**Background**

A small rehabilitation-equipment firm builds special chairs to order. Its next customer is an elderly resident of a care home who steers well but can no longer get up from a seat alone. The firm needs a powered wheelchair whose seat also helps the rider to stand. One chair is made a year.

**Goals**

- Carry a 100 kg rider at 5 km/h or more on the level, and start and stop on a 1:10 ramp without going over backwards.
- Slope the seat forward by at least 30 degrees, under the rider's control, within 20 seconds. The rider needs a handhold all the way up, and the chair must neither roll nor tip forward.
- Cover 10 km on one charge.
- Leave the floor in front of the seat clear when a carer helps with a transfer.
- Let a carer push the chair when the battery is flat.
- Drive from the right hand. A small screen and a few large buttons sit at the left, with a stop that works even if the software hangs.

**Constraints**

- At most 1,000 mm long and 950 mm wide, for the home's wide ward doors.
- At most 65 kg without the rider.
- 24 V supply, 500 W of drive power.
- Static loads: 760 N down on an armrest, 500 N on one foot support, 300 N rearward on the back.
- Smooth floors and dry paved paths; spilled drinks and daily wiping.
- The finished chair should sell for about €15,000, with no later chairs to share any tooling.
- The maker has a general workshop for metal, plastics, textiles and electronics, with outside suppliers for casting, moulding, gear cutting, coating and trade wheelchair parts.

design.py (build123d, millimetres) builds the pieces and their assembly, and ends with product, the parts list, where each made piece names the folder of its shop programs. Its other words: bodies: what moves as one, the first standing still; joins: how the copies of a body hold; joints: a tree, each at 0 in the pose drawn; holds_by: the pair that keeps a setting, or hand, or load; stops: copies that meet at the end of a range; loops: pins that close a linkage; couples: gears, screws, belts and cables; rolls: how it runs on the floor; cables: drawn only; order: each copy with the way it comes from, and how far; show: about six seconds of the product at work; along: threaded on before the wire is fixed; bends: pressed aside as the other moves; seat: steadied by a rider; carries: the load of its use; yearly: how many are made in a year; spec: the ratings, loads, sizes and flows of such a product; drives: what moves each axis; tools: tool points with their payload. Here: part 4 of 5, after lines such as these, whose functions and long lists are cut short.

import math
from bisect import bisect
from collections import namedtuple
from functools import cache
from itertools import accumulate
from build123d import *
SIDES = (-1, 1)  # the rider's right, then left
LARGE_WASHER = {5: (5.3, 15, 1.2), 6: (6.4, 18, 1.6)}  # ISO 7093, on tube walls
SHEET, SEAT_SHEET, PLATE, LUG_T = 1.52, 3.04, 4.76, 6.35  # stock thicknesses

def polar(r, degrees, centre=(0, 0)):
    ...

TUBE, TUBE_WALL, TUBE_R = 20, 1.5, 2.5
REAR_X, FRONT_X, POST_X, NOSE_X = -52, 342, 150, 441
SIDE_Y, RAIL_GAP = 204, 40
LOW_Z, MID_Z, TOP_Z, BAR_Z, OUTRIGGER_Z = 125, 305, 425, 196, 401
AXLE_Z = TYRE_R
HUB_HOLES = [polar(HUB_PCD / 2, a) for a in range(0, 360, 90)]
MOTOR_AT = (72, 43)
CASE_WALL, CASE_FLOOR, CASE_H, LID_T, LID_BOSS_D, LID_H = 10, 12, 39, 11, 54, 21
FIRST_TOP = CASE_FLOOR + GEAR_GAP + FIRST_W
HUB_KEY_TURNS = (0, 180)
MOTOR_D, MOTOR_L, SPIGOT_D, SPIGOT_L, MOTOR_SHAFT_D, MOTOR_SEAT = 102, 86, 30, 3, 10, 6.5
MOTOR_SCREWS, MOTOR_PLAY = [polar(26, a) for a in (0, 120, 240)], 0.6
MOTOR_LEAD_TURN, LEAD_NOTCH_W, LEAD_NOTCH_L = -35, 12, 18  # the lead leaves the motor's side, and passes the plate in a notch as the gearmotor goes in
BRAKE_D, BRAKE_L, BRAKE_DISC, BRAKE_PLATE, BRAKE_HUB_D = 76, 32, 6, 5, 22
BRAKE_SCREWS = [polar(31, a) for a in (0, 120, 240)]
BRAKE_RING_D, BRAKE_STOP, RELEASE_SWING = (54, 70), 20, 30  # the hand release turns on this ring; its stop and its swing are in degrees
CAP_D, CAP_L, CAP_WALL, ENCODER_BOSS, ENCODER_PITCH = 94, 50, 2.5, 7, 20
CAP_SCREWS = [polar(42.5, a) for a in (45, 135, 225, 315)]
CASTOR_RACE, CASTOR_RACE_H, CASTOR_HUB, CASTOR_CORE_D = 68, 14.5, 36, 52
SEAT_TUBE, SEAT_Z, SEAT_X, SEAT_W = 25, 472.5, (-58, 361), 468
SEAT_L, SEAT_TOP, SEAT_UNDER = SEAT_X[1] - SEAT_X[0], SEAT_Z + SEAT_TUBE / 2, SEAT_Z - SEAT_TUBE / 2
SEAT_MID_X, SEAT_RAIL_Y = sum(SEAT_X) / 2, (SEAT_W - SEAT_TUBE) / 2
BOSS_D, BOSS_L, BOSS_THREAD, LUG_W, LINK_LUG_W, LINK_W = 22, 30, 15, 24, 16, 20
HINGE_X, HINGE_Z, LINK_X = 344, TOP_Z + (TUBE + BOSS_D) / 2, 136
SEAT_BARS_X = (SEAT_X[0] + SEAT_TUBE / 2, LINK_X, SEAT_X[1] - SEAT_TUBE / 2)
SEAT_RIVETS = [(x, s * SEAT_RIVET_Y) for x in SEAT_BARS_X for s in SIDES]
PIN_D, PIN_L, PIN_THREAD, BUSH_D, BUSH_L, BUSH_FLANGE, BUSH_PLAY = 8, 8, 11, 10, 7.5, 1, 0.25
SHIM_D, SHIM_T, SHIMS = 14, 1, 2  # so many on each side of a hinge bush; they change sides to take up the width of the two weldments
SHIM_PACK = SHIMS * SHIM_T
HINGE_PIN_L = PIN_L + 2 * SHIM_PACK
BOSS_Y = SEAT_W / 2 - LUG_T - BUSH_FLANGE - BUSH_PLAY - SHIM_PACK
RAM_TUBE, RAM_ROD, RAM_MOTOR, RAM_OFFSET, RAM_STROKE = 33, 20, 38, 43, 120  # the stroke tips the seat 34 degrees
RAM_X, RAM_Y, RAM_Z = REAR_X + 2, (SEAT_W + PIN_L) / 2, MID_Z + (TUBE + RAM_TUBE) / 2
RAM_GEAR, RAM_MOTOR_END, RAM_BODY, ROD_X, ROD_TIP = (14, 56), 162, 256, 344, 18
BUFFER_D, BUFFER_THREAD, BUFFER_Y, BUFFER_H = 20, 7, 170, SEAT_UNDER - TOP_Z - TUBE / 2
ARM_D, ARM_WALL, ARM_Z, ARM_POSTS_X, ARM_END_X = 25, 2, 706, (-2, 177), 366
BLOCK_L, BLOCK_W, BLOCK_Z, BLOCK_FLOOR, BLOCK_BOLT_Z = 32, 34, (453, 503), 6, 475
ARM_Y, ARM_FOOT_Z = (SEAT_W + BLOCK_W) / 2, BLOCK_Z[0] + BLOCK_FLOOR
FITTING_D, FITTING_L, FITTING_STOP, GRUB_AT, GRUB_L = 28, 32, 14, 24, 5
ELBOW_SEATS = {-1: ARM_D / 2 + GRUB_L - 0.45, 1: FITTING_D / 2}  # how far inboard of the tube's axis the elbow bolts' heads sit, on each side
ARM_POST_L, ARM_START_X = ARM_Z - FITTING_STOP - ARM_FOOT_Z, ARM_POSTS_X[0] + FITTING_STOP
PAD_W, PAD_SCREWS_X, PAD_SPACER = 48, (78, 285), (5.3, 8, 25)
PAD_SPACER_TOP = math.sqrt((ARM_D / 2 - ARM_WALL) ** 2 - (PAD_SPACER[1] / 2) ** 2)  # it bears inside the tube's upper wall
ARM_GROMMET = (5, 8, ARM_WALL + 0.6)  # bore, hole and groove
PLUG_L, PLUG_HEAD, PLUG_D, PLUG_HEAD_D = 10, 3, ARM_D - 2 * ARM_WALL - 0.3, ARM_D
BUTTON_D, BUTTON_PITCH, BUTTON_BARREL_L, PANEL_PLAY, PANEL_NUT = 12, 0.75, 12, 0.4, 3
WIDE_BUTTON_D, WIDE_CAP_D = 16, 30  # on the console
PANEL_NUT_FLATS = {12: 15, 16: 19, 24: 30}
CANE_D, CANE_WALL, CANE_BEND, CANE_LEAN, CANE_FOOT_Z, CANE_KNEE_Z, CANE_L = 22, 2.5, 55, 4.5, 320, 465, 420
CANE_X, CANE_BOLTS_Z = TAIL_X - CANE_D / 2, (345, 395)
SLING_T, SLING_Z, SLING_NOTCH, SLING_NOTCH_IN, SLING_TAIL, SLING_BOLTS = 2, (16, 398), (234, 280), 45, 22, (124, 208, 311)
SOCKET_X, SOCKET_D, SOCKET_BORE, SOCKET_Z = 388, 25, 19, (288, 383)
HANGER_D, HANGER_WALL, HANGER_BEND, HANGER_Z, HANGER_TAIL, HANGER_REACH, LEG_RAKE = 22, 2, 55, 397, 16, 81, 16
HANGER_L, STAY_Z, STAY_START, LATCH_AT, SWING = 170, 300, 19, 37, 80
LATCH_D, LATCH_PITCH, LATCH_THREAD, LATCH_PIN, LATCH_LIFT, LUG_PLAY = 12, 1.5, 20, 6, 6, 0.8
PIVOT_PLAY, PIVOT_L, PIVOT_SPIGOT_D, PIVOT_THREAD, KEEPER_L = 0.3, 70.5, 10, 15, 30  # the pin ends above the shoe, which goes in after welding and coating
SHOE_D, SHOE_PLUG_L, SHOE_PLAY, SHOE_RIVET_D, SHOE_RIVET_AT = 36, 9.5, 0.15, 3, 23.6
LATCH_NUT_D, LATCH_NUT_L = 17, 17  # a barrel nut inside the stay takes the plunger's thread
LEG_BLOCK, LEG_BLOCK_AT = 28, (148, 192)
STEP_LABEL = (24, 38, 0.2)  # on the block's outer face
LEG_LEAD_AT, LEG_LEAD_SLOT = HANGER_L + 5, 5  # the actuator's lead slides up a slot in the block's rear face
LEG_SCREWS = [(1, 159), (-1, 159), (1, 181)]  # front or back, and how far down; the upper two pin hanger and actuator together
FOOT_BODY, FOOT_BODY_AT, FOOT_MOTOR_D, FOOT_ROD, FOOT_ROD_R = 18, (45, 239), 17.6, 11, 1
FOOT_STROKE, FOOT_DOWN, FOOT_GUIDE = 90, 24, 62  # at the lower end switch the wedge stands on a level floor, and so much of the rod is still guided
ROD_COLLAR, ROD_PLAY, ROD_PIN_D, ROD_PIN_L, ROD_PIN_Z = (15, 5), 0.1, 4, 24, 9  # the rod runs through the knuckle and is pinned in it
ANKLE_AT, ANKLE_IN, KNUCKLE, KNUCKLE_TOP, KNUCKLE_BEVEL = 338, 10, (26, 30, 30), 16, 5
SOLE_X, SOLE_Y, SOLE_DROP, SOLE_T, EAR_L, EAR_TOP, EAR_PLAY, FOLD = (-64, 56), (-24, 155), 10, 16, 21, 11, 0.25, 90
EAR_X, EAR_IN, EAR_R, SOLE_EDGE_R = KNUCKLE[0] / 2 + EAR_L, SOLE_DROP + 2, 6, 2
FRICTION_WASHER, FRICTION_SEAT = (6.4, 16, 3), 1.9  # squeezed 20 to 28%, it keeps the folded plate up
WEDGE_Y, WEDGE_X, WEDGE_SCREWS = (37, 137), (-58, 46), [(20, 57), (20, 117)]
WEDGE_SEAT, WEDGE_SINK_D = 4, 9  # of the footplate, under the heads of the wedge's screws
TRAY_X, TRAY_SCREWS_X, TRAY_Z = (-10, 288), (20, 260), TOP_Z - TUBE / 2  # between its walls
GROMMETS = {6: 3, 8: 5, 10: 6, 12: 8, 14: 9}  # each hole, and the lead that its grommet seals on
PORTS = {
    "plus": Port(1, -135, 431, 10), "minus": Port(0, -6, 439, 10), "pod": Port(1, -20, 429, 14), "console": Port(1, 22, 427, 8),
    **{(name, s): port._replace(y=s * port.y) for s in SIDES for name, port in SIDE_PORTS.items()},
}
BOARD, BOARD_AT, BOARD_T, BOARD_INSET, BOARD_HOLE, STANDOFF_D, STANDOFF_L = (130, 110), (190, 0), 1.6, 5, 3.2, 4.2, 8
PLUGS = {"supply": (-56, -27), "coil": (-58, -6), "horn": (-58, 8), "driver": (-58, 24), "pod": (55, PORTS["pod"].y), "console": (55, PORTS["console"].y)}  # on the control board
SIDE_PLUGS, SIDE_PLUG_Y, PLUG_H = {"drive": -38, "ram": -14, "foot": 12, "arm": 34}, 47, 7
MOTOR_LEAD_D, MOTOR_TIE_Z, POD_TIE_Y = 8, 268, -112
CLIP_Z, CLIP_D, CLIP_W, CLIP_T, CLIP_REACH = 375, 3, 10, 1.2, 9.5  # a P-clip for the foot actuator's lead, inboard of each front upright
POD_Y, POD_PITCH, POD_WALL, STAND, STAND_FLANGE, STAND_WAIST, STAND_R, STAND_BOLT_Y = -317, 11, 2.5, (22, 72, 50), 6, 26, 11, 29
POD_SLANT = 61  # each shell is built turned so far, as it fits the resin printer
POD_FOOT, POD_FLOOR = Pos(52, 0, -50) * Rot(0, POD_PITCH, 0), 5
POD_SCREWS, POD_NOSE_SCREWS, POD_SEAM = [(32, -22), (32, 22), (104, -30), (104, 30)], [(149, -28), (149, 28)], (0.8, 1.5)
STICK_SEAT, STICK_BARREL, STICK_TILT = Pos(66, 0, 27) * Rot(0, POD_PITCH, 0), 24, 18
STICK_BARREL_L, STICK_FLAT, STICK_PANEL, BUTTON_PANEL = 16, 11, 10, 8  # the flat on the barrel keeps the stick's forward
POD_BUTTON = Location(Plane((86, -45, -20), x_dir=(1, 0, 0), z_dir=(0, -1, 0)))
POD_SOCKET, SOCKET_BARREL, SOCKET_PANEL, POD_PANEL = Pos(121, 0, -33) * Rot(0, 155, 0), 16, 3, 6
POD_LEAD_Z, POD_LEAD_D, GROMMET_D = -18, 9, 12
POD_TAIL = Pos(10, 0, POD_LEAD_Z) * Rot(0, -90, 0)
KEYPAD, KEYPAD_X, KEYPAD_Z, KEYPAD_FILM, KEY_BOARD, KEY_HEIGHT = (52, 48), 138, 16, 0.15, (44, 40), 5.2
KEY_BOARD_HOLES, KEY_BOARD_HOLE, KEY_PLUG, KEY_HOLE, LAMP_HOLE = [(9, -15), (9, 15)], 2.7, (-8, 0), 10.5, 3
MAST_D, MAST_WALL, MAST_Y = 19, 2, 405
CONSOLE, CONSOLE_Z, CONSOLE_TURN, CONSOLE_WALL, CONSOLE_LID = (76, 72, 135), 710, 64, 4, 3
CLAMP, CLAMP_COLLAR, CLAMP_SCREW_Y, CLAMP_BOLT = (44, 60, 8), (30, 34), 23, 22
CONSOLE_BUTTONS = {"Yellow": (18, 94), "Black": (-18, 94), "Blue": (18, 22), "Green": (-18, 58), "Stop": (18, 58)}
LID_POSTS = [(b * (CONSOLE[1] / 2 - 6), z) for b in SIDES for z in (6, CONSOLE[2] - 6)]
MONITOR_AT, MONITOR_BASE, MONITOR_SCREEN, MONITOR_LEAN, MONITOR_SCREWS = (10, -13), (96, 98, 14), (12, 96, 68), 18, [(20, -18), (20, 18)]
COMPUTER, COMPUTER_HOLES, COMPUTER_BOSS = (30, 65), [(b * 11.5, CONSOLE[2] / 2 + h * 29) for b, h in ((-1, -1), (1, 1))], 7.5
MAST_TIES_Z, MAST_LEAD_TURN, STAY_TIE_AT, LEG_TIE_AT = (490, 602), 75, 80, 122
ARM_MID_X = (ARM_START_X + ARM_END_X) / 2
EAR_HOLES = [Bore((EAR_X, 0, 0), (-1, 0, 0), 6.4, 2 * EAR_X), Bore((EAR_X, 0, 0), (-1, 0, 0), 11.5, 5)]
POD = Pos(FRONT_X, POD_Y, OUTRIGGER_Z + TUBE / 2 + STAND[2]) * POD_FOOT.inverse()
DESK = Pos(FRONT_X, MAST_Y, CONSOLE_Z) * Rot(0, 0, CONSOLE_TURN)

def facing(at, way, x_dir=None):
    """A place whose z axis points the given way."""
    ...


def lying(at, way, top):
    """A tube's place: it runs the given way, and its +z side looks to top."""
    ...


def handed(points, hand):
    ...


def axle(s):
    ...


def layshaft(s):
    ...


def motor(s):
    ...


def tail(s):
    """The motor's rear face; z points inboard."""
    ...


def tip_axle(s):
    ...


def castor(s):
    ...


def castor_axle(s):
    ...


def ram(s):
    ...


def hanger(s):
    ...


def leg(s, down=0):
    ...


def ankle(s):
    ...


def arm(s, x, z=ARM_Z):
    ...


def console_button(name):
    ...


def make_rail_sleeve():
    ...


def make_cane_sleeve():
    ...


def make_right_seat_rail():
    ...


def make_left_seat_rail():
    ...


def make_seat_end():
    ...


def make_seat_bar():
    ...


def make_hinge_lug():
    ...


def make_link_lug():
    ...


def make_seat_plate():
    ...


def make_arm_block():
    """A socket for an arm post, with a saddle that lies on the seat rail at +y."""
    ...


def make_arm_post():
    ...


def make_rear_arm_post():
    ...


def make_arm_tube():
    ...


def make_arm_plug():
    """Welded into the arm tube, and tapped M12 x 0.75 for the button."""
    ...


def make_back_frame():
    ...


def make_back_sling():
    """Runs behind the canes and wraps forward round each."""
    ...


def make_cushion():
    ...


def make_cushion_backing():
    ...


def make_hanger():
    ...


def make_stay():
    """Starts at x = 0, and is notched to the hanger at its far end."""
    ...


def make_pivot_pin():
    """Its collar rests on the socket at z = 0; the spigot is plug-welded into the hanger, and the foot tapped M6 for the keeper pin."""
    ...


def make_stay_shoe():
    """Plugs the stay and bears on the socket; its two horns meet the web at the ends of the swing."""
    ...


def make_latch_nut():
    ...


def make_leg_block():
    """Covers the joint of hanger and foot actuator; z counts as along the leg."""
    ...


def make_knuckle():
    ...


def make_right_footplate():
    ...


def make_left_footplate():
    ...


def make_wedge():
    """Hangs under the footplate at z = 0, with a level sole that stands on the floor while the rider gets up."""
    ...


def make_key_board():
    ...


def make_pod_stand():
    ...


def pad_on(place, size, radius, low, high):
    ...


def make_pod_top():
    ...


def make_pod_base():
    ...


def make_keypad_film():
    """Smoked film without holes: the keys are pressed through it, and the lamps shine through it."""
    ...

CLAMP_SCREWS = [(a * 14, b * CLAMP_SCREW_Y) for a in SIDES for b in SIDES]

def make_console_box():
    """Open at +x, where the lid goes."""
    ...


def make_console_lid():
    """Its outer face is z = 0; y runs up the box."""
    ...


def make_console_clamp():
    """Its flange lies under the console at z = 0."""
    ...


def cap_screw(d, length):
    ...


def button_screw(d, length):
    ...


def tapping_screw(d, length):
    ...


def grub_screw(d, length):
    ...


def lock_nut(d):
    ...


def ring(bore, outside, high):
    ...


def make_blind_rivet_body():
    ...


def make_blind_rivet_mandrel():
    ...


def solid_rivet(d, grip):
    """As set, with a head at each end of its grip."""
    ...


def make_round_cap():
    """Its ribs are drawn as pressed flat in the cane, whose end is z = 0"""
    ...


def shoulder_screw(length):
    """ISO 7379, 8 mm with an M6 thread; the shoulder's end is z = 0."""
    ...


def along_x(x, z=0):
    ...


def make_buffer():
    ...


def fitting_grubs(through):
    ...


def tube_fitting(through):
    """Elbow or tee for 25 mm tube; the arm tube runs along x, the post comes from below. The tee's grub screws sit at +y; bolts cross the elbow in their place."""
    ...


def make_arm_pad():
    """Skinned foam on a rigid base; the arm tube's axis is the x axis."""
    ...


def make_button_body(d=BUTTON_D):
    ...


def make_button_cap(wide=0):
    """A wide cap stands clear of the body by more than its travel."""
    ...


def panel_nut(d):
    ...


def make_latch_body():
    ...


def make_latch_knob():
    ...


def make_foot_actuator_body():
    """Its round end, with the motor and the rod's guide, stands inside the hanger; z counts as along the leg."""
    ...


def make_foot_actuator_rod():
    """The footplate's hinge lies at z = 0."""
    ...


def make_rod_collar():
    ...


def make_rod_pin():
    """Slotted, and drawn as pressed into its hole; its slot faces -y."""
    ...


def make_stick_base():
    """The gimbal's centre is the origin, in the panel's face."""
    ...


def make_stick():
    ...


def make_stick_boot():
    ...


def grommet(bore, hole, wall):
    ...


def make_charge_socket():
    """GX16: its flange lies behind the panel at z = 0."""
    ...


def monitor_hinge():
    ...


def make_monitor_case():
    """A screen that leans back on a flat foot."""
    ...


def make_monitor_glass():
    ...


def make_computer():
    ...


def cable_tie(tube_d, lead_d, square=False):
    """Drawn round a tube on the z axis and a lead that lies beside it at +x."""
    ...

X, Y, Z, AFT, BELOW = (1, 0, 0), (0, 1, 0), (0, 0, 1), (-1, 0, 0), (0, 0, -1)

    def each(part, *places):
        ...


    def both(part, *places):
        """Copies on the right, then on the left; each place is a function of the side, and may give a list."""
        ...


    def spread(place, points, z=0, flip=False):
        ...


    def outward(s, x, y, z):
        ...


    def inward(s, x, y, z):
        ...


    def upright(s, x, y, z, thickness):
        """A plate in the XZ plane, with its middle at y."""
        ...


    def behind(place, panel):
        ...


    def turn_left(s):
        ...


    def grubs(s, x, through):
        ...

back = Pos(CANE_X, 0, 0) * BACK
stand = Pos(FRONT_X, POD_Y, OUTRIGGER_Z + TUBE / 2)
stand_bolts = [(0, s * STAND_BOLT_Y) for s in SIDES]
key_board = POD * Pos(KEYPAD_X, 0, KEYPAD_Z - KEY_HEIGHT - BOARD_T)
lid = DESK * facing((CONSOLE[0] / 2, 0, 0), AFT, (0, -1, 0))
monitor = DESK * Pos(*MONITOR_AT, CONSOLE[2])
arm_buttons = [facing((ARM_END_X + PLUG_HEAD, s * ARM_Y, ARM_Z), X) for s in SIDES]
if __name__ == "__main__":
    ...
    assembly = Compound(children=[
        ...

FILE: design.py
        *both(shoulder_screw(HINGE_PIN_L), lambda s: outward(s, HINGE_X, BOSS_Y, HINGE_Z)),  # Hinge pin

        *both(ring(PIN_D + 0.05, SHIM_D, SHIM_T), lambda s: [outward(s, HINGE_X, y + k * SHIM_T, HINGE_Z) for y in (BOSS_Y, BOSS_Y + SHIM_PACK + PIN_L) for k in range(SHIMS)]),  # Hinge shim
        *both(make_buffer(), lambda s: Pos(REAR_X, s * BUFFER_Y, TOP_Z + TUBE / 2)),  # Buffer
        *both(button_screw(6, 25), lambda s: facing((REAR_X, s * BUFFER_Y, TOP_Z - TUBE / 2), BELOW)),  # Buffer screw
        lying((SEAT_MID_X, -SEAT_RAIL_Y, SEAT_Z), X, Z) * make_right_seat_rail(),  # Right seat rail-1
        lying((SEAT_MID_X, SEAT_RAIL_Y, SEAT_Z), AFT, Z) * make_left_seat_rail(),  # Left seat rail-1
        *both(make_seat_end(), lambda s: lying((SEAT_BARS_X[1 + s], 0, SEAT_Z), (0, s, 0), Z)),  # Seat end
        lying((LINK_X, 0, SEAT_Z), Y, Z) * make_seat_bar(),  # Seat bar-1
        *both(make_hinge_lug(), lambda s: upright(s, HINGE_X, (SEAT_W - LUG_T) / 2, HINGE_Z, LUG_T)),  # Hinge lug
        *both(make_link_lug(), lambda s: Pos(LINK_X, s * (SEAT_W - LINK_LUG_W) / 2, HINGE_Z)),  # Link lug
        *both(make_rail_sleeve(), lambda s: [lying((x, s * SEAT_RAIL_Y, BLOCK_BOLT_Z), Y, Z) for x in ARM_POSTS_X]),  # Rail sleeve
        Pos(0, 0, SEAT_TOP) * make_seat_plate(),  # Seat plate-1
        *each(make_blind_rivet_body(), *spread(Location(), SEAT_RIVETS, SEAT_TOP + SEAT_SHEET)),  # Seat rivet
        *each(make_blind_rivet_mandrel(), *spread(Location(), SEAT_RIVETS, SEAT_TOP + SEAT_SHEET)),  # Rivet mandrel
        *both(make_arm_block(), lambda s: [arm(s, x, ARM_FOOT_Z) * turn_left(s) for x in ARM_POSTS_X]),  # Arm block
        *both(make_rear_arm_post(), lambda s: arm(s, ARM_POSTS_X[0], ARM_FOOT_Z + ARM_POST_L / 2) * lying((0, 0, 0), Z, X)),  # Rear arm post
        *both(make_arm_post(), lambda s: arm(s, ARM_POSTS_X[1], ARM_FOOT_Z + ARM_POST_L / 2) * lying((0, 0, 0), Z, X)),  # Arm post
        *both(button_screw(6, 70), lambda s: [outward(s, x, ARM_Y + BLOCK_W / 2, BLOCK_BOLT_Z) for x in ARM_POSTS_X]),  # Arm bolt
        *both(ring(*LARGE_WASHER[6]), lambda s: [inward(s, x, SEAT_W / 2 - SEAT_TUBE, BLOCK_BOLT_Z) for x in ARM_POSTS_X]),  # Arm washer
        *both(lock_nut(6), lambda s: [inward(s, x, SEAT_W / 2 - SEAT_TUBE - LARGE_WASHER[6][2], BLOCK_BOLT_Z) for x in ARM_POSTS_X]),  # Arm nut
        *both(tube_fitting(False), lambda s: arm(s, ARM_POSTS_X[0])),  # Elbow
        *both(tube_fitting(True), lambda s: arm(s, ARM_POSTS_X[1])),  # Tee
        *both(grub_screw(5, GRUB_L), lambda s: grubs(s, ARM_POSTS_X[1], True)),  # Grub screw
        *both(button_screw(5, 40), lambda s: [inward(s, ARM_POSTS_X[0] + x, ARM_Y - ELBOW_SEATS[s], ARM_Z + z) for x, z in fitting_grubs(False)]),  # Elbow bolt
        *both(lock_nut(5), lambda s: [outward(s, ARM_POSTS_X[0] + x, ARM_Y + ELBOW_SEATS[-s], ARM_Z + z) for x, z in fitting_grubs(False)]),  # Elbow nut
        *both(make_arm_tube(), lambda s: lying((ARM_MID_X, s * ARM_Y, ARM_Z), X, BELOW)),  # Arm tube
        *both(grommet(*ARM_GROMMET), lambda s: arm(s, ARM_POSTS_X[1]) * facing((0, 0, -ARM_D / 2), BELOW)),  # Arm grommet
        *both(make_arm_pad(), lambda s: arm(s, 0)),  # Arm pad
        *both(ring(*PAD_SPACER), lambda s: spread(arm(s, 0), [(x, 0) for x in PAD_SCREWS_X], PAD_SPACER_TOP, True)),  # Pad spacer
        *both(button_screw(5, 35), lambda s: spread(arm(s, 0), [(x, 0) for x in PAD_SCREWS_X], PAD_SPACER_TOP - PAD_SPACER[2], True)),  # Pad screw
        *both(make_arm_plug(), lambda s: facing((ARM_END_X, s * ARM_Y, ARM_Z), X)),  # Arm plug
        *each(make_button_body(), *arm_buttons),  # Button body
        *each(make_button_body(WIDE_BUTTON_D), *map(console_button, ("Yellow", "Black", "Blue", "Green"))),  # Wide button body
        arm_buttons[0] * make_button_cap(),  # Green button-1
        console_button("Green") * make_button_cap(WIDE_CAP_D),  # Wide green button-1
        arm_buttons[1] * make_button_cap(),  # Red button-1
        console_button("Yellow") * make_button_cap(WIDE_CAP_D),  # Yellow button-1
        console_button("Black") * make_button_cap(WIDE_CAP_D),  # Black button-1
        console_button("Blue") * make_button_cap(WIDE_CAP_D),  # Blue button-1
        POD * POD_BUTTON * make_button_body(),  # Power switch-1
        POD * POD_BUTTON * make_button_cap(),  # Power button-1
        console_button("Stop") * make_button_body(WIDE_BUTTON_D),  # Stop switch-1
        console_button("Stop") * make_button_cap(WIDE_CAP_D),  # Stop button-1
        behind(POD * POD_BUTTON, BUTTON_PANEL) * panel_nut(BUTTON_D),  # Button nut-1
        *each(panel_nut(WIDE_BUTTON_D), *[behind(console_button(name), CONSOLE_WALL) for name in CONSOLE_BUTTONS]),  # Wide button nut
        Pos(CANE_X, 0, 0) * make_back_frame(),  # Back frame-1
        *both(make_cane_sleeve(), lambda s: [Pos(CANE_X, s * SIDE_Y, z) for z in CANE_BOLTS_Z]),  # Cane sleeve
        *both(make_round_cap(), lambda s: facing((CANE_X, s * SIDE_Y, CANE_FOOT_Z), BELOW)),  # Cane cap
        *both(cap_screw(6, 50), lambda s: [facing((CANE_X - CANE_D / 2, s * SIDE_Y, z), AFT) for z in CANE_BOLTS_Z]),  # Back bolt
        *both(lock_nut(6), lambda s: [facing((REAR_X + TUBE / 2, s * SIDE_Y, z), X) for z in CANE_BOLTS_Z]),  # Back nut
        back * make_back_sling(),  # Back sling-1
        back * facing((-CANE_D / 2, 0, SLING_Z[1]), X) * make_cushion_backing(),  # Cushion backing-1
        back * facing((SLING_T - CANE_D / 2, 0, SLING_Z[1]), X) * make_cushion(),  # Cushion-1
        *both(cap_screw(4, 35), lambda s: [back * facing((CANE_D / 2 + SLING_T, s * SIDE_Y, z), X) for z in SLING_BOLTS]),  # Sling screw
        *both(lock_nut(4), lambda s: [back * facing((-CANE_D / 2 - SLING_T, s * SIDE_Y, z), AFT) for z in SLING_BOLTS]),  # Sling nut
        *both(make_hanger(), hanger),  # Hanger
        *both(make_stay(), lambda s: hanger(s) * Pos(STAY_START, 0, STAY_Z)),  # Stay
        *both(make_pivot_pin(), lambda s: hanger(s) * Pos(0, 0, SOCKET_Z[1])),  # Pivot pin
        *both(shoulder_screw(KEEPER_L), lambda s: hanger(s) * facing((0, 0, SOCKET_Z[1] - PIVOT_L), BELOW)),  # Keeper pin
        *both(make_stay_shoe(), lambda s: hanger(s) * Pos(0, 0, STAY_Z) * Rot(90 + 90 * s, 0, 0)),  # Stay shoe
        *both(solid_rivet(SHOE_RIVET_D, HANGER_D), lambda s: hanger(s) * outward(s, SHOE_RIVET_AT, HANGER_D / 2, STAY_Z)),  # Shoe rivet
        *both(make_latch_nut(), lambda s: hanger(s) * Pos(LATCH_AT, 0, STAY_Z + (HANGER_D - LATCH_NUT_D) / 2 - HANGER_WALL)),  # Latch nut
        *both(make_latch_body(), lambda s: hanger(s) * Pos(LATCH_AT, 0, STAY_Z + HANGER_D / 2)),  # Latch body
        *both(make_latch_knob(), lambda s: hanger(s) * Pos(LATCH_AT, 0, STAY_Z + HANGER_D / 2)),  # Latch knob
        *both(make_leg_block(), leg),  # Leg block
        *both(pad_on(Location(), STEP_LABEL[:2], 2, 0, STEP_LABEL[2]), lambda s: leg(s, sum(LEG_BLOCK_AT) / 2) * outward(s, 0, LEG_BLOCK / 2, 0)),  # Step label
        *both(make_foot_actuator_body(), leg),  # Foot actuator body
        *both(make_foot_actuator_rod(), lambda s: leg(s, ANKLE_AT)),  # Foot actuator rod
        *both(make_rod_collar(), lambda s: leg(s, ANKLE_AT - KNUCKLE_TOP)),  # Rod collar
        *both(button_screw(3, 8), lambda s: [leg(s, at) * facing((way * LEG_BLOCK / 2, 0, 0), (way, 0, 0)) for way, at in LEG_SCREWS]),  # Leg screw
        *both(make_knuckle(), lambda s: leg(s, ANKLE_AT) * turn_left(s)),  # Knuckle
        *both(make_rod_pin(), lambda s: leg(s, ANKLE_AT) * along_x(ROD_PIN_L / 2, ROD_PIN_Z)),  # Rod pin
        *both(ring(*FRICTION_WASHER), lambda s: ankle(s) * along_x(-KNUCKLE[0] / 2 - EAR_PLAY - FRICTION_SEAT)),  # Friction washer
        ankle(-1) * make_right_footplate(),  # Right footplate-1
        ankle(1) * make_left_footplate(),  # Left footplate-1
        *both(button_screw(6, 70), lambda s: ankle(s) * facing((EAR_X - EAR_HOLES[1].depth, 0, 0), X)),  # Ankle bolt
        *both(lock_nut(6), lambda s: ankle(s) * facing((-EAR_X, 0, 0), AFT)),  # Ankle nut
        *both(make_wedge(), lambda s: ankle(s) * Pos(0, -s * sum(WEDGE_Y) / 2, -SOLE_DROP - SOLE_T)),  # Wedge
        *both(tapping_screw(4.2, 16), lambda s: spread(ankle(s), handed(WEDGE_SCREWS, -s), WEDGE_SEAT - SOLE_DROP - SOLE_T)),  # Wedge screw
        stand * make_pod_stand(),  # Pod stand-1
        *each(ring(*LARGE_WASHER[5]), *spread(stand, stand_bolts, -TUBE, True)),  # Stand washer
        *each(cap_screw(5, 35), *spread(stand, stand_bolts, -TUBE - LARGE_WASHER[5][2], True)),  # Stand bolt
        *each(ring(5.3, 10, 1), *spread(stand, stand_bolts, STAND[2] + POD_FLOOR)),  # Pod washer
        *each(cap_screw(5, 20), *spread(stand, stand_bolts, STAND[2] + POD_FLOOR + 1)),  # Pod bolt
        *each(lock_nut(5), *spread(stand, stand_bolts, STAND_FLANGE), *spread(stand, stand_bolts, STAND[2] - STAND_FLANGE, True)),  # Stand nut
        POD * Rot(0, 0, -POD_SLANT) * make_pod_base(),  # Pod base-1
        POD * Rot(0, 0, -POD_SLANT) * make_pod_top(),  # Pod top-1
        *each(tapping_screw(2.9, 13), *spread(POD, POD_SCREWS, -4, True)),  # Pod screw
        *each(tapping_screw(2.9, 9.5), *spread(POD, POD_NOSE_SCREWS, -4, True)),  # Pod nose screw
        POD * POD_TAIL * grommet(POD_LEAD_D, GROMMET_D, POD_PANEL),  # Grommet-1
        POD * POD_SOCKET * Pos(0, 0, -SOCKET_PANEL) * make_charge_socket(),  # Charging socket-1
        POD * POD_SOCKET * panel_nut(SOCKET_BARREL),  # Socket nut-1
        behind(POD * STICK_SEAT, STICK_PANEL) * panel_nut(STICK_BARREL),  # Stick nut-1
        POD * STICK_SEAT * make_stick_base(),  # Stick base-1
        POD * STICK_SEAT * make_stick(),  # Stick-1
        POD * STICK_SEAT * make_stick_boot(),  # Stick boot-1
        key_board * make_key_board(),  # Key board-1
        *each(tapping_screw(2.2, 6.5), *spread(key_board, KEY_BOARD_HOLES, 0, True)),  # Key board screw
        POD * Pos(KEYPAD_X, 0, KEYPAD_Z) * make_keypad_film(),  # Keypad film-1
        DESK * make_console_clamp(),  # Console clamp-1
        DESK * facing((-CLAMP_COLLAR[0] / 2, 0, -CLAMP_BOLT), AFT) * cap_screw(4, 40),  # Mast bolt-1
        DESK * facing((CLAMP_COLLAR[0] / 2, 0, -CLAMP_BOLT), X) * lock_nut(4),  # Mast nut-1
        DESK * make_console_box(),  # Console box-1
        *each(tapping_screw(4.2, 16), *spread(DESK, CLAMP_SCREWS, -CLAMP[2], True)),  # Clamp screw
        lid * make_console_lid(),  # Console lid-1
        *each(tapping_screw(2.9, 13), *spread(lid, LID_POSTS, 0, True)),  # Console screw
        lid * Pos(0, 0, CONSOLE_LID + COMPUTER_BOSS) * make_computer(),  # Computer-1
        *each(tapping_screw(2.9, 9.5), *spread(lid, COMPUTER_HOLES, CONSOLE_LID + COMPUTER_BOSS + BOARD_T)),  # Computer screw
        monitor * make_monitor_case(),  # Monitor case-1
        monitor * monitor_hinge() * make_monitor_glass(),  # Monitor glass-1
        *each(tapping_screw(4.2, 16), *spread(DESK, MONITOR_SCREWS, CONSOLE[2] + 5)),  # Monitor screw
        *each(cable_tie(MAST_D, 5), *[Pos(FRONT_X, MAST_Y, z) * Rot(0, 0, MAST_LEAD_TURN) for z in MAST_TIES_Z]),  # Mast tie
        *both(cable_tie(HANGER_D, 3), lambda s: [hanger(s) * facing((STAY_TIE_AT, 0, STAY_Z), X, BELOW), leg(s, LEG_TIE_AT) * Rot(0, 0, 180)]),  # Leg tie
        *each(cable_tie(TUBE, POD_LEAD_D, True), *[facing((FRONT_X, s * SIDE_Y, MOTOR_TIE_Z), Z, AFT) for s in SIDES], facing((FRONT_X, POD_TIE_Y, TOP_Z), (0, -1, 0), AFT)),  # Frame tie
    ])


def made(folder, material, finish, **more):
    return {"folder": folder, "material": material, "finish": finish, **more}


def unit(name, material, finish, grams, **more):
    return {"bought": name, "material": material, "finish": finish, "grams": grams, **more}


def thread(male, d, pitch, start, end):
    return {"male": male, "d": d, "pitch": pitch, "from": list(start), "to": list(end)}


def tapped(points, d, pitch, top, bottom):
    return [thread(False, d, pitch, (x, y, top), (x, y, bottom)) for x, y in points]


def folder_of(name):
    return name.lower().replace(" ", "_")


STEEL, STAINLESS, ALUMINIUM, GEAR_STEEL = "mild steel S235", "stainless steel 304", "aluminium 6061-T6", "case-hardening steel 16MnCr5"
FRAME_GREY, SILVER, BLACK, PRINT_GREY = "#4b515d paint", "#b9bac2 paint", "#1c1c20 paint", "#5d626d plastic"
CHASSIS = ["Lower rail", "Middle rail", "Ram rail", "Top rail", "Nose", "Spacer", "Post", "Rear upright", "Front upright", "Front bar", "Rear bar", "Battery bar", "Tail bar", "Pod arm", "Console arm", "Motor plate", "Castor pad", "Web", "Socket", "Latch lug", "Hinge boss", "Ram lug", "Bar sleeve", "Ram sleeve", "Tip cheek"]
MADE = [
    (STEEL, FRAME_GREY, CHASSIS),
    (STEEL, BLACK, ["Mast"]),  # masked off and coated black
    (STEEL, BLACK, ["Ram strap"]),
    (STEEL, SILVER, ["Cane sleeve", "Hanger", "Stay", "Pivot pin"]),
    ("structural steel S355", SILVER, ["Back frame"]),
    ("steel DC01", BLACK, ["Cradle", "Battery strap"]),
    ("galvanised steel DX51D", "zinc steel", ["Tray"]),
    (STAINLESS, "stainless steel", ["Right seat rail", "Left seat rail", "Seat end", "Seat bar", "Hinge lug", "Link lug", "Rail sleeve", "Arm post", "Rear arm post", "Arm tube", "Arm plug", "End plate"]),
    (ALUMINIUM, "aluminium", ["Right gear case", "Left gear case", "Right gear lid", "Left gear lid", "Link", "Knuckle"]),
    (ALUMINIUM, "#5d626d paint", ["Arm block", "Pod stand"]),
    ("aluminium 5052-H32", BLACK, ["Seat plate", "Tray cover"]),
    (GEAR_STEEL, "steel", ["Layshaft", "First gear", "Axle gear"]),
    ("alloy steel 42CrMo4", "steel", ["Axle"]),
    ("steel C45", "blackened steel", ["Hub", "Latch nut"]),
    ("PETG", PRINT_GREY, ["Leg block", "Wedge"]),
    ("PETG", "#26272c plastic", ["Stay shoe"]),
    ("acetal (POM)", "#26272c plastic", ["Right footplate", "Left footplate"]),
    ("resin", "#26272c plastic", ["Pod top", "Pod base"]),
    ("ASA", PRINT_GREY, ["Brake cap"]),  # it lies on the motor, over the brake's coil
    ("PETG", "#12cf9c plastic", ["Console box", "Console lid"]),
    ("PETG", "#2c3478 plastic", ["Console clamp"]),
    ("PET", "#33363d clear plastic", ["Keypad film"]),
    ("fabric", "#26262b fabric", ["Back sling", "Cushion backing"]),
    ("fabric", "#c9b112 fabric", ["Cushion"]),  # spacer fabric
    ("FR4", "green", ["Control board", "Key board"]),
]
STANDARD = {  # machine screws without a lock nut are set with threadlocker, and the gear lids with liquid gasket
    "ISO4762 M3x55": ["Cap screw"], "ISO4762 M4x16": ["Lid screw"], "ISO4762 M4x35": ["Sling screw"], "ISO4762 M4x40": ["Brake screw", "Mast bolt"],
    "ISO4762 M5x14": ["Motor screw"], "ISO4762 M5x20": ["Pod bolt"], "ISO4762 M5x35": ["Stand bolt"],
    "ISO4762 M6x16": ["Case screw"], "ISO4762 M6x35": ["Cradle bolt", "Tip bolt"], "ISO4762 M6x45": ["Ram strap bolt"], "ISO4762 M6x50": ["Back bolt"],
    "ISO7380 M3x8": ["Board screw", "Leg screw"], "ISO7380 M4x12": ["Strap bolt"], "ISO7380 M4x30": ["Clip screw"], "ISO7380 M5x35": ["Pad screw"], "ISO7380 M5x40": ["Elbow bolt"], "ISO7380 M6x12": ["Wheel screw"], "ISO7380 M6x25": ["Buffer screw"], "ISO7380 M6x70": ["Arm bolt", "Ankle bolt"],
    "ISO4017 M6x10": ["Castor bolt"], "ISO4017 M8x20": ["Axle bolt"], "ISO4026 M5x5": ["Grub screw"], "ISO7089 M5": ["Pod washer"],
    "ISO10511 M4": ["Sling nut", "Mast nut", "Strap nut", "Clip nut"], "ISO7040 M5": ["Stand nut", "Elbow nut"], "ISO7040 M6": ["Cradle nut", "Ram nut", "Arm nut", "Back nut", "Ankle nut", "Ram strap nut", "Tip nut"],
    "TAPPING 2.2x6.5": ["Key board screw"], "TAPPING 2.9x6.5": ["Horn screw"], "TAPPING 2.9x9.5": ["Encoder screw", "Computer screw", "Pod nose screw"], "TAPPING 2.9x13": ["Pod screw", "Console screw"],
    "TAPPING 4.2x9.5": ["Strap screw", "Tray screw", "Unit screw", "Cover screw"], "TAPPING 4.2x16": ["Monitor screw", "Clamp screw", "Wedge screw"],
    "ISO2338 4x12": ["Dowel"], "RIVET 3x22": ["Shoe rivet"], "STANDOFF M3x8": ["Standoff"], "MAGNET 6x2.5": ["Encoder magnet"],
    "BEARING 6000": ["Layshaft bearing inner", "Layshaft bearing outer"], "BEARING 6003": ["Case bearing inner", "Case bearing outer"], "BEARING 6203": ["Lid bearing inner", "Lid bearing outer"],
}
MOTOR = "brushed DC motor 24 V 250 W, 3000 rpm, 102 mm, with 14 tooth module 1 pinion shaft and brake shaft"
BRAKE = "spring-applied wheelchair brake 3 N m, 24 V 11 W, bore 10 with flat, 76 x 32, with latching hand release and a switch in the coil's lead"
TIP_WHEEL = "anti-tip wheel 50 x 18, nylon, with steel axle sleeve 6 x 10 x 20, 100 kg"
WHEEL = "steel disc wheel with pneumatic tyre 16 x 2.125 and inner tube, 4 holes on 66"
CASTOR = "swivel castor, top plate 95 x 70, 80 x 28 rubber, 100 kg"
RAM = "electric linear actuator 24 V 3 A, 1500 N, 7.5 mm/s, stroke 120, self-locking, with end switches and their signal leads"
RIVET = "aluminium blind rivet 4 x 8 with dome head, set in a stack of 4.5"
FOOT_ACTUATOR = "micro electric linear actuator 24 V 0.4 A, 250 N, 1000 N static, 6 mm/s, stroke 90, chromed steel rod, self-locking, with end switches and their signal leads"
BUTTON = "panel push button 12 mm, momentary, domed, 2 A"
WIDE_BUTTON = "panel push button 16 mm with 30 mm cap, momentary, 2 A"
STOP = "emergency stop button 16 mm with 30 mm cap, latching, normally closed, 2 A"
POWER = "panel push button 12 mm, latching, domed, 2 A"
LATCH = "index plunger M12x1.5, pin 6, travel 6, no rest position"
JOYSTICK = "Hall joystick, two axes, spring centred, 5 V, output 0.5 to 4.5 V, barrel M24x1.5 with flat"
MONITOR = "LCD monitor 4.3 inch on foot, 5 V 2 W"
BUTTON_THREAD = [thread(True, BUTTON_D, BUTTON_PITCH, (0, 0, 0), (0, 0, -BUTTON_BARREL_L))]
WIDE_THREAD = [thread(True, WIDE_BUTTON_D, 1, (0, 0, 0), (0, 0, -BUTTON_BARREL_L))]
GROMMET_NAMES = dict(zip(GROMMETS, ("Thin grommet", "Lead grommet", "Battery grommet", "Motor grommet", "Pod grommet")))
PIN_THREADS = [thread(True, 6, 1, (0, 0, 0), (0, 0, -PIN_THREAD))]


def grub_threads(through):
    return [thread(False, 5, 0.8, (x, ARM_D / 2 + GRUB_L, z), (x, ARM_D / 2, z)) for x, z in fitting_grubs(through)]


PIECES = {
    **{name: made(folder_of(name), material, finish) for material, finish, names in MADE for name in names},
    **{name: {"bought": size} for size, names in STANDARD.items() for name in names},
    "Motor stator": unit(MOTOR, "steel", "black paint", 1450, threads=tapped(MOTOR_SCREWS, 5, 0.8, 0, -9) + tapped(BRAKE_SCREWS, 4, 0.7, -MOTOR_L, 9 - MOTOR_L) + tapped(CAP_SCREWS, 3, 0.5, -MOTOR_L, 8 - MOTOR_L)),
    "Motor rotor": unit(MOTOR, "steel", "steel", 950),
    "Brake body": unit(BRAKE, "steel", "zinc steel", 620),
    "Brake lever": unit(BRAKE, "steel", "blackened steel", 70),
    "Brake disc": unit(BRAKE, "steel hub, disc with linings", "black", 60),
    "Encoder": unit("magnetic encoder module AS5047P, 5 V", "FR4", "green", 4),
    "Layshaft key": unit("parallel key DIN 6885 A 4 x 4 x 10", "alloy steel 42CrMo4", "steel", 1.1),
    "Gear key": unit("parallel key DIN 6885 A 6 x 6 x 22", "alloy steel 42CrMo4", "steel", 5.8),
    "Hub key": unit("parallel key DIN 6885 A 5 x 5 x 25", "alloy steel 42CrMo4", "steel", 4.7),
    "Axle seal": unit("rotary shaft seal 20 x 35 x 7, type A, nbr", "rubber", "black rubber", 9),
    "Seal sleeve": unit("hardened and ground inner ring IR 17 x 20 x 10, bore 0/-0.008", "bearing steel 100Cr6", "steel", 7),
    **{name: unit(f"washer ISO 7093 M{d}", "zinc steel", "zinc steel", grams) for name, d, grams in (("Cradle washer", 6, 2.8), ("Arm washer", 6, 2.8), ("Stand washer", 5, 1.5))},
    "Grommet": unit("cable grommet for a 9 mm lead, hole 12, wall 6", "rubber", "black rubber", 1),
    "Arm grommet": unit("cable grommet for a 5 mm lead, hole 8, wall 2.5", "rubber", "black rubber", 0.3),
    **{name: unit(f"push-in sealing grommet, lead {GROMMETS[hole]}, hole {hole}, wall 1.5", "rubber", "black rubber", grams) for (hole, name), grams in zip(GROMMET_NAMES.items(), (0.2, 0.3, 0.5, 0.8, 1.2))},
    "Lead clip": unit("nylon P-clip 3 mm, 10 wide, M4, black", "pa6", "black plastic", 0.5, flexible=True),
    "Horn": unit("piezo sounder 24 V 20 mA, 95 dB, with two lugs", "ABS", "black plastic", 6),
    "Tip sleeve": unit(TIP_WHEEL, "zinc steel", "zinc steel", 8),
    "Tip wheel": unit(TIP_WHEEL, "PA6", "black plastic", 30),
    "Wheel disc": unit(WHEEL, "steel", SILVER, 1650),
    "Tyre": unit(WHEEL, "rubber", "black rubber", 850),
    "Castor plate": unit(CASTOR, "zinc steel", "zinc steel", 190),
    "Castor fork": unit(CASTOR, "zinc steel", "zinc steel", 260),
    "Castor core": unit(CASTOR, "PP", "#e0a81e plastic", 60),
    "Castor tread": unit(CASTOR, "rubber", "#7d7a72 rubber", 110),
    "Battery": unit("LiFePO4 battery 12.8 V 20 Ah, cased to order 181 x 58 x 167, with protection board and thermistor, 50 A", "ABS", "#1f9bd8 plastic", 2700),
    "Battery foam": unit("self-adhesive EPDM foam strip 20 x 4.5", "foam", "black", 1.5),
    "Plus boot": unit("battery terminal boot with M5 lug, red", "PVC", "#b01818 plastic", 12),
    "Minus boot": unit("battery terminal boot with M5 lug, black", "PVC", "black plastic", 12),
    "Motor driver": unit("two-channel DC motor driver 24 V, 2 x 25 A, 2 x 45 A peak, with heat sink", "aluminium", "black", 280),
    "Contactor": unit("DC contactor 80 A, coil 24 V 2 W", "PA6", "black plastic", 90),
    "Breaker": unit("thermal circuit breaker 50 A, 32 V DC, with reset button", "PA6", "black plastic", 60),
    "Ram housing": unit(RAM, "aluminium", "aluminium", 520),
    "Ram motor": unit(RAM, "steel", "#27303f paint", 330),
    "Ram end bell": unit(RAM, "zinc steel", "zinc steel", 25),
    "Ram rod": unit(RAM, "aluminium", "aluminium", 180),
    "Ram pin": unit("shoulder screw 8 x 20, M6, ISO 7379, 12.9, zinc flake", "alloy steel 12.9", "zinc flake steel", 15, threads=PIN_THREADS),
    "Seat pin": unit("shoulder screw 8 x 8, M6, ISO 7379, 12.9, zinc flake", "alloy steel 12.9", "zinc flake steel", 10, threads=PIN_THREADS),
    "Keeper pin": unit("shoulder screw 8 x 30, M6, ISO 7379, 12.9, zinc flake", "alloy steel 12.9", "zinc flake steel", 19, threads=PIN_THREADS),
    "Hinge pin": unit("shoulder screw 8 x 12, M6, ISO 7379, 12.9, zinc flake", "alloy steel 12.9", "zinc flake steel", 12, threads=PIN_THREADS),
    "Hinge shim": unit("shim ring 8 x 14 x 1, steel, DIN 988", "steel", "steel", 0.8),
    "Rod pin": unit("slotted spring pin ISO 8752 4 x 24, heavy duty, 11.24 kN", "spring steel", "oiled spring steel", 1.411),
    "Seat rivet": unit(RIVET, "aluminium AlMg3.5", "aluminium", 0.33, set=True),
    "Rivet mandrel": unit(RIVET, "mild steel", "zinc steel", 0.37, set=True),
    "Pad spacer": unit("round spacer 8 x 5.3 x 25, plain", STAINLESS, "stainless steel", 5.5),
    "Friction washer": unit("rubber washer 6.4 x 16 x 3, NBR 70", "rubber", "black rubber", 0.6),
    "Step label": unit("self-adhesive warning label 24 x 38, lower the wedges before stepping here", "PVC", "#e3bf35 plastic", 0.3, flexible=True),
    "End cap": unit("ribbed tube insert for 20 x 20 x 1.5", "LDPE", "dark grey plastic", 2.8),
    "Cane cap": unit("ribbed tube insert for 22 x 2.5", "LDPE", "black plastic", 2),
    "Bush": unit("dry-running polymer flange bearing, bore 8 E10, 10 x 7.5", "filled pa6 with solid lubricant", "dark grey plastic", 0.45),
    "Buffer": unit("rubber buffer 20 x 25, type E, with steel insert M6", "rubber", "black rubber", 14, threads=tapped([(0, 0)], 6, 1, 0, BUFFER_THREAD)),
    "Elbow": unit("tube connector elbow for 25 mm tube, both screw holes bored 5.5 right across", STAINLESS, "chrome", 60),
    "Tee": unit("tube connector tee for 25 mm tube", STAINLESS, "chrome", 70, threads=grub_threads(True)),
    "Arm pad": unit("wheelchair arm pad 320 x 48, PU skin on a nylon base with two M5 inserts", "PA6", "#34353d plastic", 190, threads=tapped([(x, 0) for x in PAD_SCREWS_X], 5, 0.8, ARM_D / 2, 25)),
    "Button body": unit(BUTTON, "PA6", "black plastic", 4, threads=BUTTON_THREAD),
    "Wide button body": unit(WIDE_BUTTON, "PA6", "black plastic", 8, threads=WIDE_THREAD),
    **{f"{name} button": unit(BUTTON, "PA6", finish, 1) for name, finish in (("Green", "#12a56c plastic"), ("Red", "#d0453a plastic"))},
    **{f"{name} button": unit(WIDE_BUTTON, "PA6", finish, 4) for name, finish in (("Wide green", "#12a56c plastic"), ("Yellow", "#e3bf35 plastic"), ("Black", "black plastic"), ("Blue", "#1c6aa8 plastic"))},
    "Power switch": unit(POWER, "PA6", "black plastic", 5, threads=BUTTON_THREAD),
    "Power button": unit(POWER, "PA6", "stainless steel", 1),
    **{name: unit(f"hexagon panel nut M{d} x {pitch}, {PANEL_NUT_FLATS[d]} across flats", "brass", "nickel", grams, threads=tapped([(0, 0)], d, pitch, PANEL_NUT, 0)) for name, d, pitch, grams in (("Button nut", BUTTON_D, BUTTON_PITCH, 2.1), ("Wide button nut", WIDE_BUTTON_D, 1, 2.8), ("Socket nut", SOCKET_BARREL, 1, 2.8), ("Stick nut", STICK_BARREL, 1.5, 8.3))},
    "Stop switch": unit(STOP, "PA6", "black plastic", 8, threads=WIDE_THREAD),
    "Stop button": unit(STOP, "PA6", "#d0453a plastic", 4),
    "Latch body": unit(LATCH, "zinc steel", "blackened steel", 19, threads=[thread(True, LATCH_D, LATCH_PITCH, (0, 0, 0), (0, 0, -LATCH_THREAD))]),
    "Latch knob": unit(LATCH, "steel pin with a pa6 knob", "black", 14),
    "Foot actuator body": unit(FOOT_ACTUATOR, "aluminium", "black", 110, threads=[thread(False, 3, 0.5, (s * FOOT_BODY / 2, 0, -at), (s * FOOT_ROD / 2, 0, -at)) for s, at in LEG_SCREWS]),
    "Foot actuator rod": unit(FOOT_ACTUATOR, "alloy steel 42CrMo4", "zinc steel", 165),
    "Rod collar": unit(FOOT_ACTUATOR, "PA6", "black plastic", 0.6),
    "Charging socket": unit("circular panel socket GX16, 3 poles, 7 A", "zinc", "nickel", 12, threads=[thread(True, SOCKET_BARREL, 1, (0, 0, 0), (0, 0, 11.5))]),
    "Stick base": unit(JOYSTICK, "PA6", "black plastic", 35, threads=[thread(True, STICK_BARREL, 1.5, (0, 0, 0), (0, 0, -STICK_BARREL_L))]),
    "Stick": unit(JOYSTICK, "PA6", "#2b2c31 plastic", 14),
    "Stick boot": unit(JOYSTICK, "rubber", "black rubber", 4),
    "Computer": unit("single-board computer 65 x 30 with Wi-Fi, 5 V 2 W", "FR4", "green", 11),
    "Monitor case": unit(MONITOR, "ABS", "#3a393e plastic", 150),
    "Monitor glass": unit(MONITOR, "glass", "#8d93a3 paint", 15),
    **{name: unit("cable tie 3.6 x 140, nylon, 180 N", "pa66", "natural white nylon", 0.7, flexible=True) for name in ("Mast tie", "Leg tie", "Frame tie")},
}
PIECES["Keypad film"]["flexible"] = True
PIECES["Sling nut"]["finish"] = "blackened steel"
for name in ("Wheel screw", "Arm bolt", "Elbow bolt", "Stand bolt", "Pod bolt", "Leg screw", "Grub screw", "Shoe rivet", "Clip screw"):
    PIECES[name]["finish"] = "zinc steel"


# Copies are numbered on the right first, then on the left
HAND = {-1: "right", 1: "left"}
TOP, UNDER, AHEAD, BEHIND = [0, 0, 1], [0, 0, -1], [1, 0, 0], [-1, 0, 0]


def copies(name, count):
    return [f"{name}-{k + 1}" for k in range(count)]


def some(s, name, each):
    return copies(name, 2 * each)[each * (s > 0):][:each]


def one(s, name, k=0, each=1):
    return some(s, name, each)[k]


def ones(s, *names):
    return [one(s, name) for name in names]


def own(s, name):
    return f"{HAND[s].title()} {name}-1"


def spot(place, *at):
    return [round(v, 3) for v in (place * Pos(*at or (0, 0, 0))).position]


def way(place, *along):
    return [round(v, 6) for v in (place * Pos(*along)).position - place.position]


def side_bodies(s):
    groups = {
        "wheel": ones(s, "Axle", "Gear key", "Axle gear", "Case bearing inner", "Lid bearing inner", "Seal sleeve", "Hub", "End plate", "Axle bolt", "Wheel disc", "Tyre") + some(s, "Hub key", len(HUB_KEY_TURNS)) + some(s, "Wheel screw", len(HUB_HOLES)),
        "layshaft": ones(s, "Layshaft", "Layshaft key", "First gear") + some(s, "Layshaft bearing inner", 2),
        "rotor": ones(s, "Motor rotor", "Brake disc", "Encoder magnet"),
        "release": ones(s, "Brake lever"),
        "tip wheel": ones(s, "Tip wheel"),
        "swivel": ones(s, "Castor fork"),
        "castor": ones(s, "Castor core", "Castor tread"),
        "ram": [one(s, "Ram rod"), one(s, "Ram pin", 1, 2), one(s, "Ram nut", 1, 2)],
        "link": ones(s, "Link") + some(s, "Bush", 3)[1:],
        "hanger": ones(s, "Hanger", "Stay", "Pivot pin", "Keeper pin", "Stay shoe", "Shoe rivet", "Latch nut", "Latch body", "Leg block", "Step label", "Foot actuator body") + some(s, "Leg screw", len(LEG_SCREWS)) + some(s, "Leg tie", 2),
        "latch": ones(s, "Latch knob"),
        "foot": ones(s, "Foot actuator rod", "Rod collar", "Knuckle", "Rod pin"),
        "footplate": [own(s, "footplate"), *ones(s, "Ankle bolt", "Ankle nut", "Friction washer", "Wedge"), *some(s, "Wedge screw", 2)],
    }
    return {f"{HAND[s]} {name}": members for name, members in groups.items()}


SEAT = [
    *[own(s, "seat rail") for s in SIDES], "Seat bar-1", "Seat plate-1", *copies("Seat rivet", len(SEAT_RIVETS)), *copies("Rivet mandrel", len(SEAT_RIVETS)), *copies("Grub screw", 4), *copies("Button body", 2), "Green button-1", "Red button-1",
    *[copy for name in ("Seat end", "Hinge lug", "Link lug", "Arm post", "Rear arm post", "Elbow", "Tee", "Arm tube", "Arm grommet", "Arm pad", "Arm plug") for copy in copies(name, 2)],
    *[copy for name in ("Rail sleeve", "Arm block", "Elbow bolt", "Elbow nut", "Arm bolt", "Arm washer", "Arm nut", "Pad spacer", "Pad screw") for copy in copies(name, 4)],
    *[one(s, "Bush", 0, 3) for s in SIDES], *copies("Seat pin", 2),
]

def side_joins(s):
    (low_in, low_out), (mid_in, mid_out) = some(s, "Lower rail", 2), ones(s, "Middle rail", "Ram rail")
    rear_spacer, front_spacer, mid_spacer = some(s, "Spacer", 3)
    post_in, post_out, rear_post = some(s, "Post", 3)
    top, rear, front, rail = *ones(s, "Top rail", "Rear upright", "Front upright"), own(s, "seat rail")
    sleeves, caps = some(s, "Bar sleeve", 5), some(s, "End cap", 5)
    welds = {
        **{bar: [sleeve] for bar, sleeve in zip(("Rear bar-1", "Battery bar-1", "Pod arm-1"), sleeves[2:])},
        low_in: ["Tail bar-1", rear_spacer, front_spacer, post_in, *ones(s, "Nose", "Castor pad")],
        low_out: [rear_spacer, front_spacer, post_out, *ones(s, "Nose", "Castor pad", "Motor plate")],
        mid_in: [post_in, mid_spacer],
        mid_out: [post_out, mid_spacer, *ones(s, "Motor plate", "Ram lug", "Ram sleeve")],
        rear_post: [rear_spacer, mid_spacer, *some(s, "Tip cheek", 2)],
        rear: [mid_spacer, top, *sleeves[:2]],
        front: [front_spacer, top, "Battery bar-1", "Pod arm-1" if s < 0 else "Console arm-1", one(s, "Web")],
        top: ["Front bar-1", "Rear bar-1", one(s, "Hinge boss")],
        one(s, "Socket"): ones(s, "Web", "Latch lug"),
        rail: [*copies("Seat end", 2), "Seat bar-1", *ones(s, "Hinge lug", "Link lug"), *some(s, "Rail sleeve", 2)],
        one(s, "Arm tube"): ones(s, "Arm plug"),
        "Back frame-1": some(s, "Cane sleeve", 2),
        one(s, "Hanger"): ones(s, "Stay", "Pivot pin"),
    }
    presses = {
        own(s, "gear case"): some(s, "Dowel", 2),
        own(s, "gear lid"): ones(s, "Axle seal"),
        one(s, "Layshaft"): ones(s, "First gear") + some(s, "Layshaft bearing inner", 2),
        one(s, "Axle"): ones(s, "Axle gear", "Case bearing inner", "Lid bearing inner", "Seal sleeve"),
        one(s, "Link"): some(s, "Bush", 3)[1:],
        one(s, "Hinge lug"): some(s, "Bush", 3)[:1],
        **{tube: [cap] for tube, cap in zip((low_in, low_out, mid_in, mid_out, one(s, "Nose")), caps)},
        "Back frame-1": ones(s, "Cane cap"),
        one(s, "Knuckle"): ones(s, "Rod pin"),
    }
    return [
        *[[a, b, how] for how, pairs in (("weld", welds), ("press", presses)) for a, others in pairs.items() for b in others],
        [*ones(s, "Motor rotor", "Encoder magnet"), "glue"], [one(s, "Battery foam"), "Cradle-1", "glue"], [*ones(s, "Step label", "Leg block"), "glue"],
        [one(s, "Leg tie", 0, 2), one(s, "Stay"), "tie"], [one(s, "Leg tie", 1, 2), one(s, "Hanger"), "tie"], [one(s, "Frame tie"), front, "tie"],
        *[[one(s, boot), one(s, "Battery"), "press"] for boot in ("Plus boot", "Minus boot")],  # the lug under each boot is screwed down by the terminal's M5 screw
    ]


def joint(s, name, kind, on, at, axis, **more):
    body = f"{HAND[s]} {name}"
    return {"name": body, "type": kind, "on": on if on == "chassis" else f"{HAND[s]} {on}", "moves": body, "at": at, "axis": axis, **more}


def side_joints(s):
    across_chair = [0, 1, 0]
    return [
        joint(s, "wheel", "hinge", "chassis", spot(axle(s), 0, 0, CASE_H), across_chair),
        joint(s, "layshaft", "hinge", "chassis", spot(layshaft(s), 0, 0, FIRST_TOP), across_chair),
        joint(s, "rotor", "hinge", "chassis", spot(motor(s)), across_chair),
        joint(s, "release", "hinge", "chassis", spot(tail(s), 0, 0, BRAKE_DISC / 2), across_chair, range=[0, RELEASE_SWING], holds_by=ones(s, "Brake lever", "Brake body")),  # lifted, it frees the wheel for pushing
        joint(s, "tip wheel", "hinge", "chassis", spot(tip_axle(s)), across_chair),
        joint(s, "swivel", "hinge", "chassis", spot(castor(s), 0, 0, -CASTOR_RACE_H), TOP),
        joint(s, "castor", "hinge", "swivel", spot(castor_axle(s)), way(castor_axle(s), 0, 0, 1)),
        joint(s, "ram", "slide", "chassis", spot(ram(s), RAM_BODY, 0, 0), BEHIND, range=[0, RAM_STROKE]),
        joint(s, "link", "hinge", "ram", [ROD_X, s * RAM_Y, RAM_Z], across_chair),
        joint(s, "hanger", "hinge", "chassis", spot(hanger(s), 0, 0, SOCKET_Z[1]), [0, 0, s], range=[0, SWING], after={f"{HAND[s]} latch": LATCH_LIFT}, holds_by=ones(s, "Latch knob", "Latch lug")),
        joint(s, "latch", "slide", "hanger", spot(hanger(s), LATCH_AT, 0, STAY_Z), TOP, range=[0, LATCH_LIFT], holds_by=ones(s, "Latch knob", "Latch body")),  # the plunger's own spring holds it down
        joint(s, "foot", "slide", "hanger", spot(leg(s, FOOT_BODY_AT[1])), way(leg(s), 0, 0, -1), range=[FOOT_DOWN - FOOT_STROKE, FOOT_DOWN]),
        joint(s, "footplate", "hinge", "foot", spot(ankle(s)), way(ankle(s), -s, 0, 0), range=[0, FOLD], holds_by=ones(s, "Friction washer", "Knuckle")),
    ]


# Supply rails
#   24 V: two 12.8 V batteries in series, behind the 50 A breaker; it feeds the board through its 10 A fuse
#   24 V behind the board's 3 A fuse and the latching power button: the 5 V converter, the coils and the horn, 0.4 A; the 2 A charger feeds in through a diode
#   24 V behind the contactor: the driver, 2 x 25 A
#   24 V behind the board's relay: ram bridges 2 x 3 A (limited to 4 A), foot bridges 2 x 0.4 A, brake coils 2 x 0.46 A
#   5 V: the board's 2 A converter; microcontroller, encoders, joystick, key board, computer and monitor, 1 A in all
# Loads and inputs; each kind of lead has a plug of its own size, and its contacts go into the plug once it is through its grommet
#   wheel motors: the two-channel driver, by the motor leads (2 x 2.5 mm2); the driver takes its speeds by the driver lead, at half speed in reverse
#   brakes: a switch each on the board, by the drive leads (6 cores); each coil is read back, so that a shorted switch or a lifted release lever bars driving
#   encoders: two counter inputs each, by the drive leads
#   rams: a bridge each, with current sense, by the ram leads (5 cores); if their currents or end signals differ, both stop
#   foot actuators: a bridge each, by the foot leads (5 cores); the seat rises only with both at their lower end switch, and the wheels turn only with both off it; lifting stops 6 s after it
#   joystick, key board, power button and charging socket: the pod lead (13 cores); the stick's lines are pulled down, so that a broken core reads as a fault
#   battery gauge: a divider on the board, shown on the key board's lamps; at 5% driving and rising stop, and the horn, by its lead, warns before the batteries cut off
#   computer, monitor and console buttons: the console lead (7 cores); arm buttons: the arm leads
#   stop button: normally closed, on two cores of the console lead, in series with the coils of contactor and relay; it cuts every drive, and the brakes close
#   watchdog: the same coils return through a switch that opens 0.1 s after the microcontroller's last pulse


def on(body, *points):
    return [(body, Vector(*point), None) for point in points]


def lead(d, first, points, last, finish="black rubber"):
    """A cable that leaves along first, bends smoothly through the points and arrives along last."""
    chords = [(b[1] - a[1]).normalized() for a, b in zip(points, points[1:])]
    ways = [Vector(*first), *[a + b for a, b in zip(chords, chords[1:])], Vector(*last)]
    return {"d": d, "finish": finish, "through": [[body, [round(v, 2) for v in at], [round(v, 4) for v in (along if held is None else held).normalized()]] for (body, at, held), along in zip(points, ways)]}


def straight(*ends, body="chassis"):
    """A length of lead that a hole, grommet or clip keeps straight."""
    return [(body, Vector(*end), Vector(*ends[1]) - Vector(*ends[0])) for end in ends]


def enter(name, rising=False):
    """A lead's way through its grommet; one that comes from below bends in first."""
    wall, y, z, hole = PORTS[name]
    r = 3.4 * GROMMETS[hole]
    bend = [("chassis", Vector(TRAY_X[wall] + SIDES[wall] * (4 + r), y, z - r), Vector(*TOP))]
    return bend * rising + straight(*[(TRAY_X[wall] + SIDES[wall] * out, y, z) for out in (4, -3)])


def plug(x, y, d, approach):
    """The approach, and the last points of a lead of diameter d, which arches down into a plug of the control board."""
    at, top, r, last = Vector(BOARD_AT[0] + x, BOARD_AT[1] + y, 0), TRAY_Z + STANDOFF_L + PLUG_H, 3.5 * d, approach[-1][1]
    back = (Vector(last.X, last.Y) - at).normalized()
    return approach + [("chassis", at + back * r * (1 - math.cos(a)) + Vector(0, 0, top + r * math.sin(a)), -back * math.sin(a) - Vector(0, 0, math.cos(a))) for a in (math.pi / 2, math.pi / 4, 0)]


def edge_plug(name):
    """The end of a lead in one of the two plugs that face forward."""
    return on("chassis", (BOARD_AT[0] + PLUGS[name][0] + PLUG_H, PLUGS[name][1], TRAY_Z + STANDOFF_L + PLUG_H / 2))


def sided(s, body, *points):
    return on(body, *[(x, s * y, z) for x, y, z in points])


def side_plug(s, name, d, outside, inside, rising=False):
    return plug(SIDE_PLUGS[name], s * SIDE_PLUG_Y, d, sided(s, "chassis", *outside) + enter((name, s), rising) + sided(s, "chassis", *inside))


def side_leads(s):
    cap, swing, tie = spot(tail(s), -9, 0, CAP_L - 12), f"{HAND[s]} hanger", HANGER_D / 2 + 2
    bore = ARM_Y + 7  # beside the pad screw
    post, beside = ARM_POSTS_X[1], ARM_POSTS_X[1] + 6  # beside the arm bolt
    clip = straight(*[(FRONT_X - CLIP_REACH, s * (SIDE_Y - TUBE / 2 - CLIP_T - CLIP_D / 2), CLIP_Z + k * CLIP_W / 2) for k in SIDES])
    return [
        lead(5, BEHIND, straight(cap, (15, *cap[1:])) + side_plug(s, "drive", 5, [(-18, 112, 275), (-31, 80, 365)], [(40, 72, 424), (86, 70, 427), (114, 60, 442)], True), UNDER),
        lead(5, [0, -s, 0], sided(s, "chassis", (-20, RAM_Y - RAM_MOTOR / 2 - 2, 372)) + side_plug(s, "ram", 5, [(-23, 197, 374), (-30, 177, 392)], [(80, 168, 434), (140, 148, 440), (168, 96, 445)], True), UNDER),
        lead(3, way(leg(s), -1, 0, 0), on(swing, *[spot(leg(s), x, 0, -z) for x, z in ((-FOOT_BODY / 2, LEG_LEAD_AT), (-20, HANGER_L + 3.5), (-28.5, HANGER_L - 10), (-19.5, 144), (-tie, LEG_TIE_AT + 7), (-tie - 0.2, LEG_TIE_AT - 0.5))],
             *[spot(hanger(s), x, 0, z) for x, z in ((STAY_TIE_AT + 4, STAY_Z - tie), (STAY_TIE_AT - 6, STAY_Z - tie), (45, 274), (10, 262))])
             + sided(s, "chassis", (364, 182, 264), (338, 182, 310)) + clip + side_plug(s, "foot", 3, [(330, 187, 402), (324, 174, 428), (310, 161, 440)], [(262, 148, 448), (226, 100, 447)]), UNDER),
        lead(3, BEHIND, sided(s, "seat", (ARM_END_X + PLUG_HEAD - 20, ARM_Y, ARM_Z), (PAD_SCREWS_X[1] + 15, bore, ARM_Z), (PAD_SCREWS_X[1] - 15, bore, ARM_Z), (post + 16, ARM_Y, ARM_Z + 4))
             + [point for ends in (((post, ARM_Z - 11), (post, ARM_Z - 24)), ((beside, BLOCK_BOLT_Z + 25), (beside, BLOCK_Z[0] + 2))) for point in straight(*[(x, s * ARM_Y, z) for x, z in ends], body="seat")]
             + sided(s, "seat", (post + 22, ARM_Y, 441), (250, 240, 447), (304, 210, 449)) + side_plug(s, "arm", 3, [(320, 165, 450), (314, 126, 444)], [(262, 100, 441), (238, 72, 441)]), UNDER),
    ]


def from_boot(x, s):
    return straight((x, s * BOOT_Y, BOOT_Z), (x, s * BOOT_MOUTH, BOOT_Z))


def motor_lead(s, *slack):
    """It crosses in front of the batteries, and climbs the other side's upright."""
    x, z = polar(MOTOR_D / 2, MOTOR_LEAD_TURN, MOTOR_AT)
    climb = sided(-s, "chassis", (TIED_X, SIDE_Y, MOTOR_TIE_Z - 12), (TIED_X, SIDE_Y, MOTOR_TIE_Z + 12), (316, 160, 333), (318, 104, 362))
    inside = sided(-s, "chassis", (200, 86, 427), (150, 90, 431), (106, 82, 441), (FRONT_STRIP - 7, 58, STRIP_Z + 1), (FRONT_STRIP - 7, 36, STRIP_Z))
    return lead(MOTOR_LEAD_D, [0.82, 0, -0.57], on("chassis", (x, s * SIDE_Y, AXLE_Z + z), *slack) + climb + enter(("motor", -s), True) + inside, [0, s, 0])
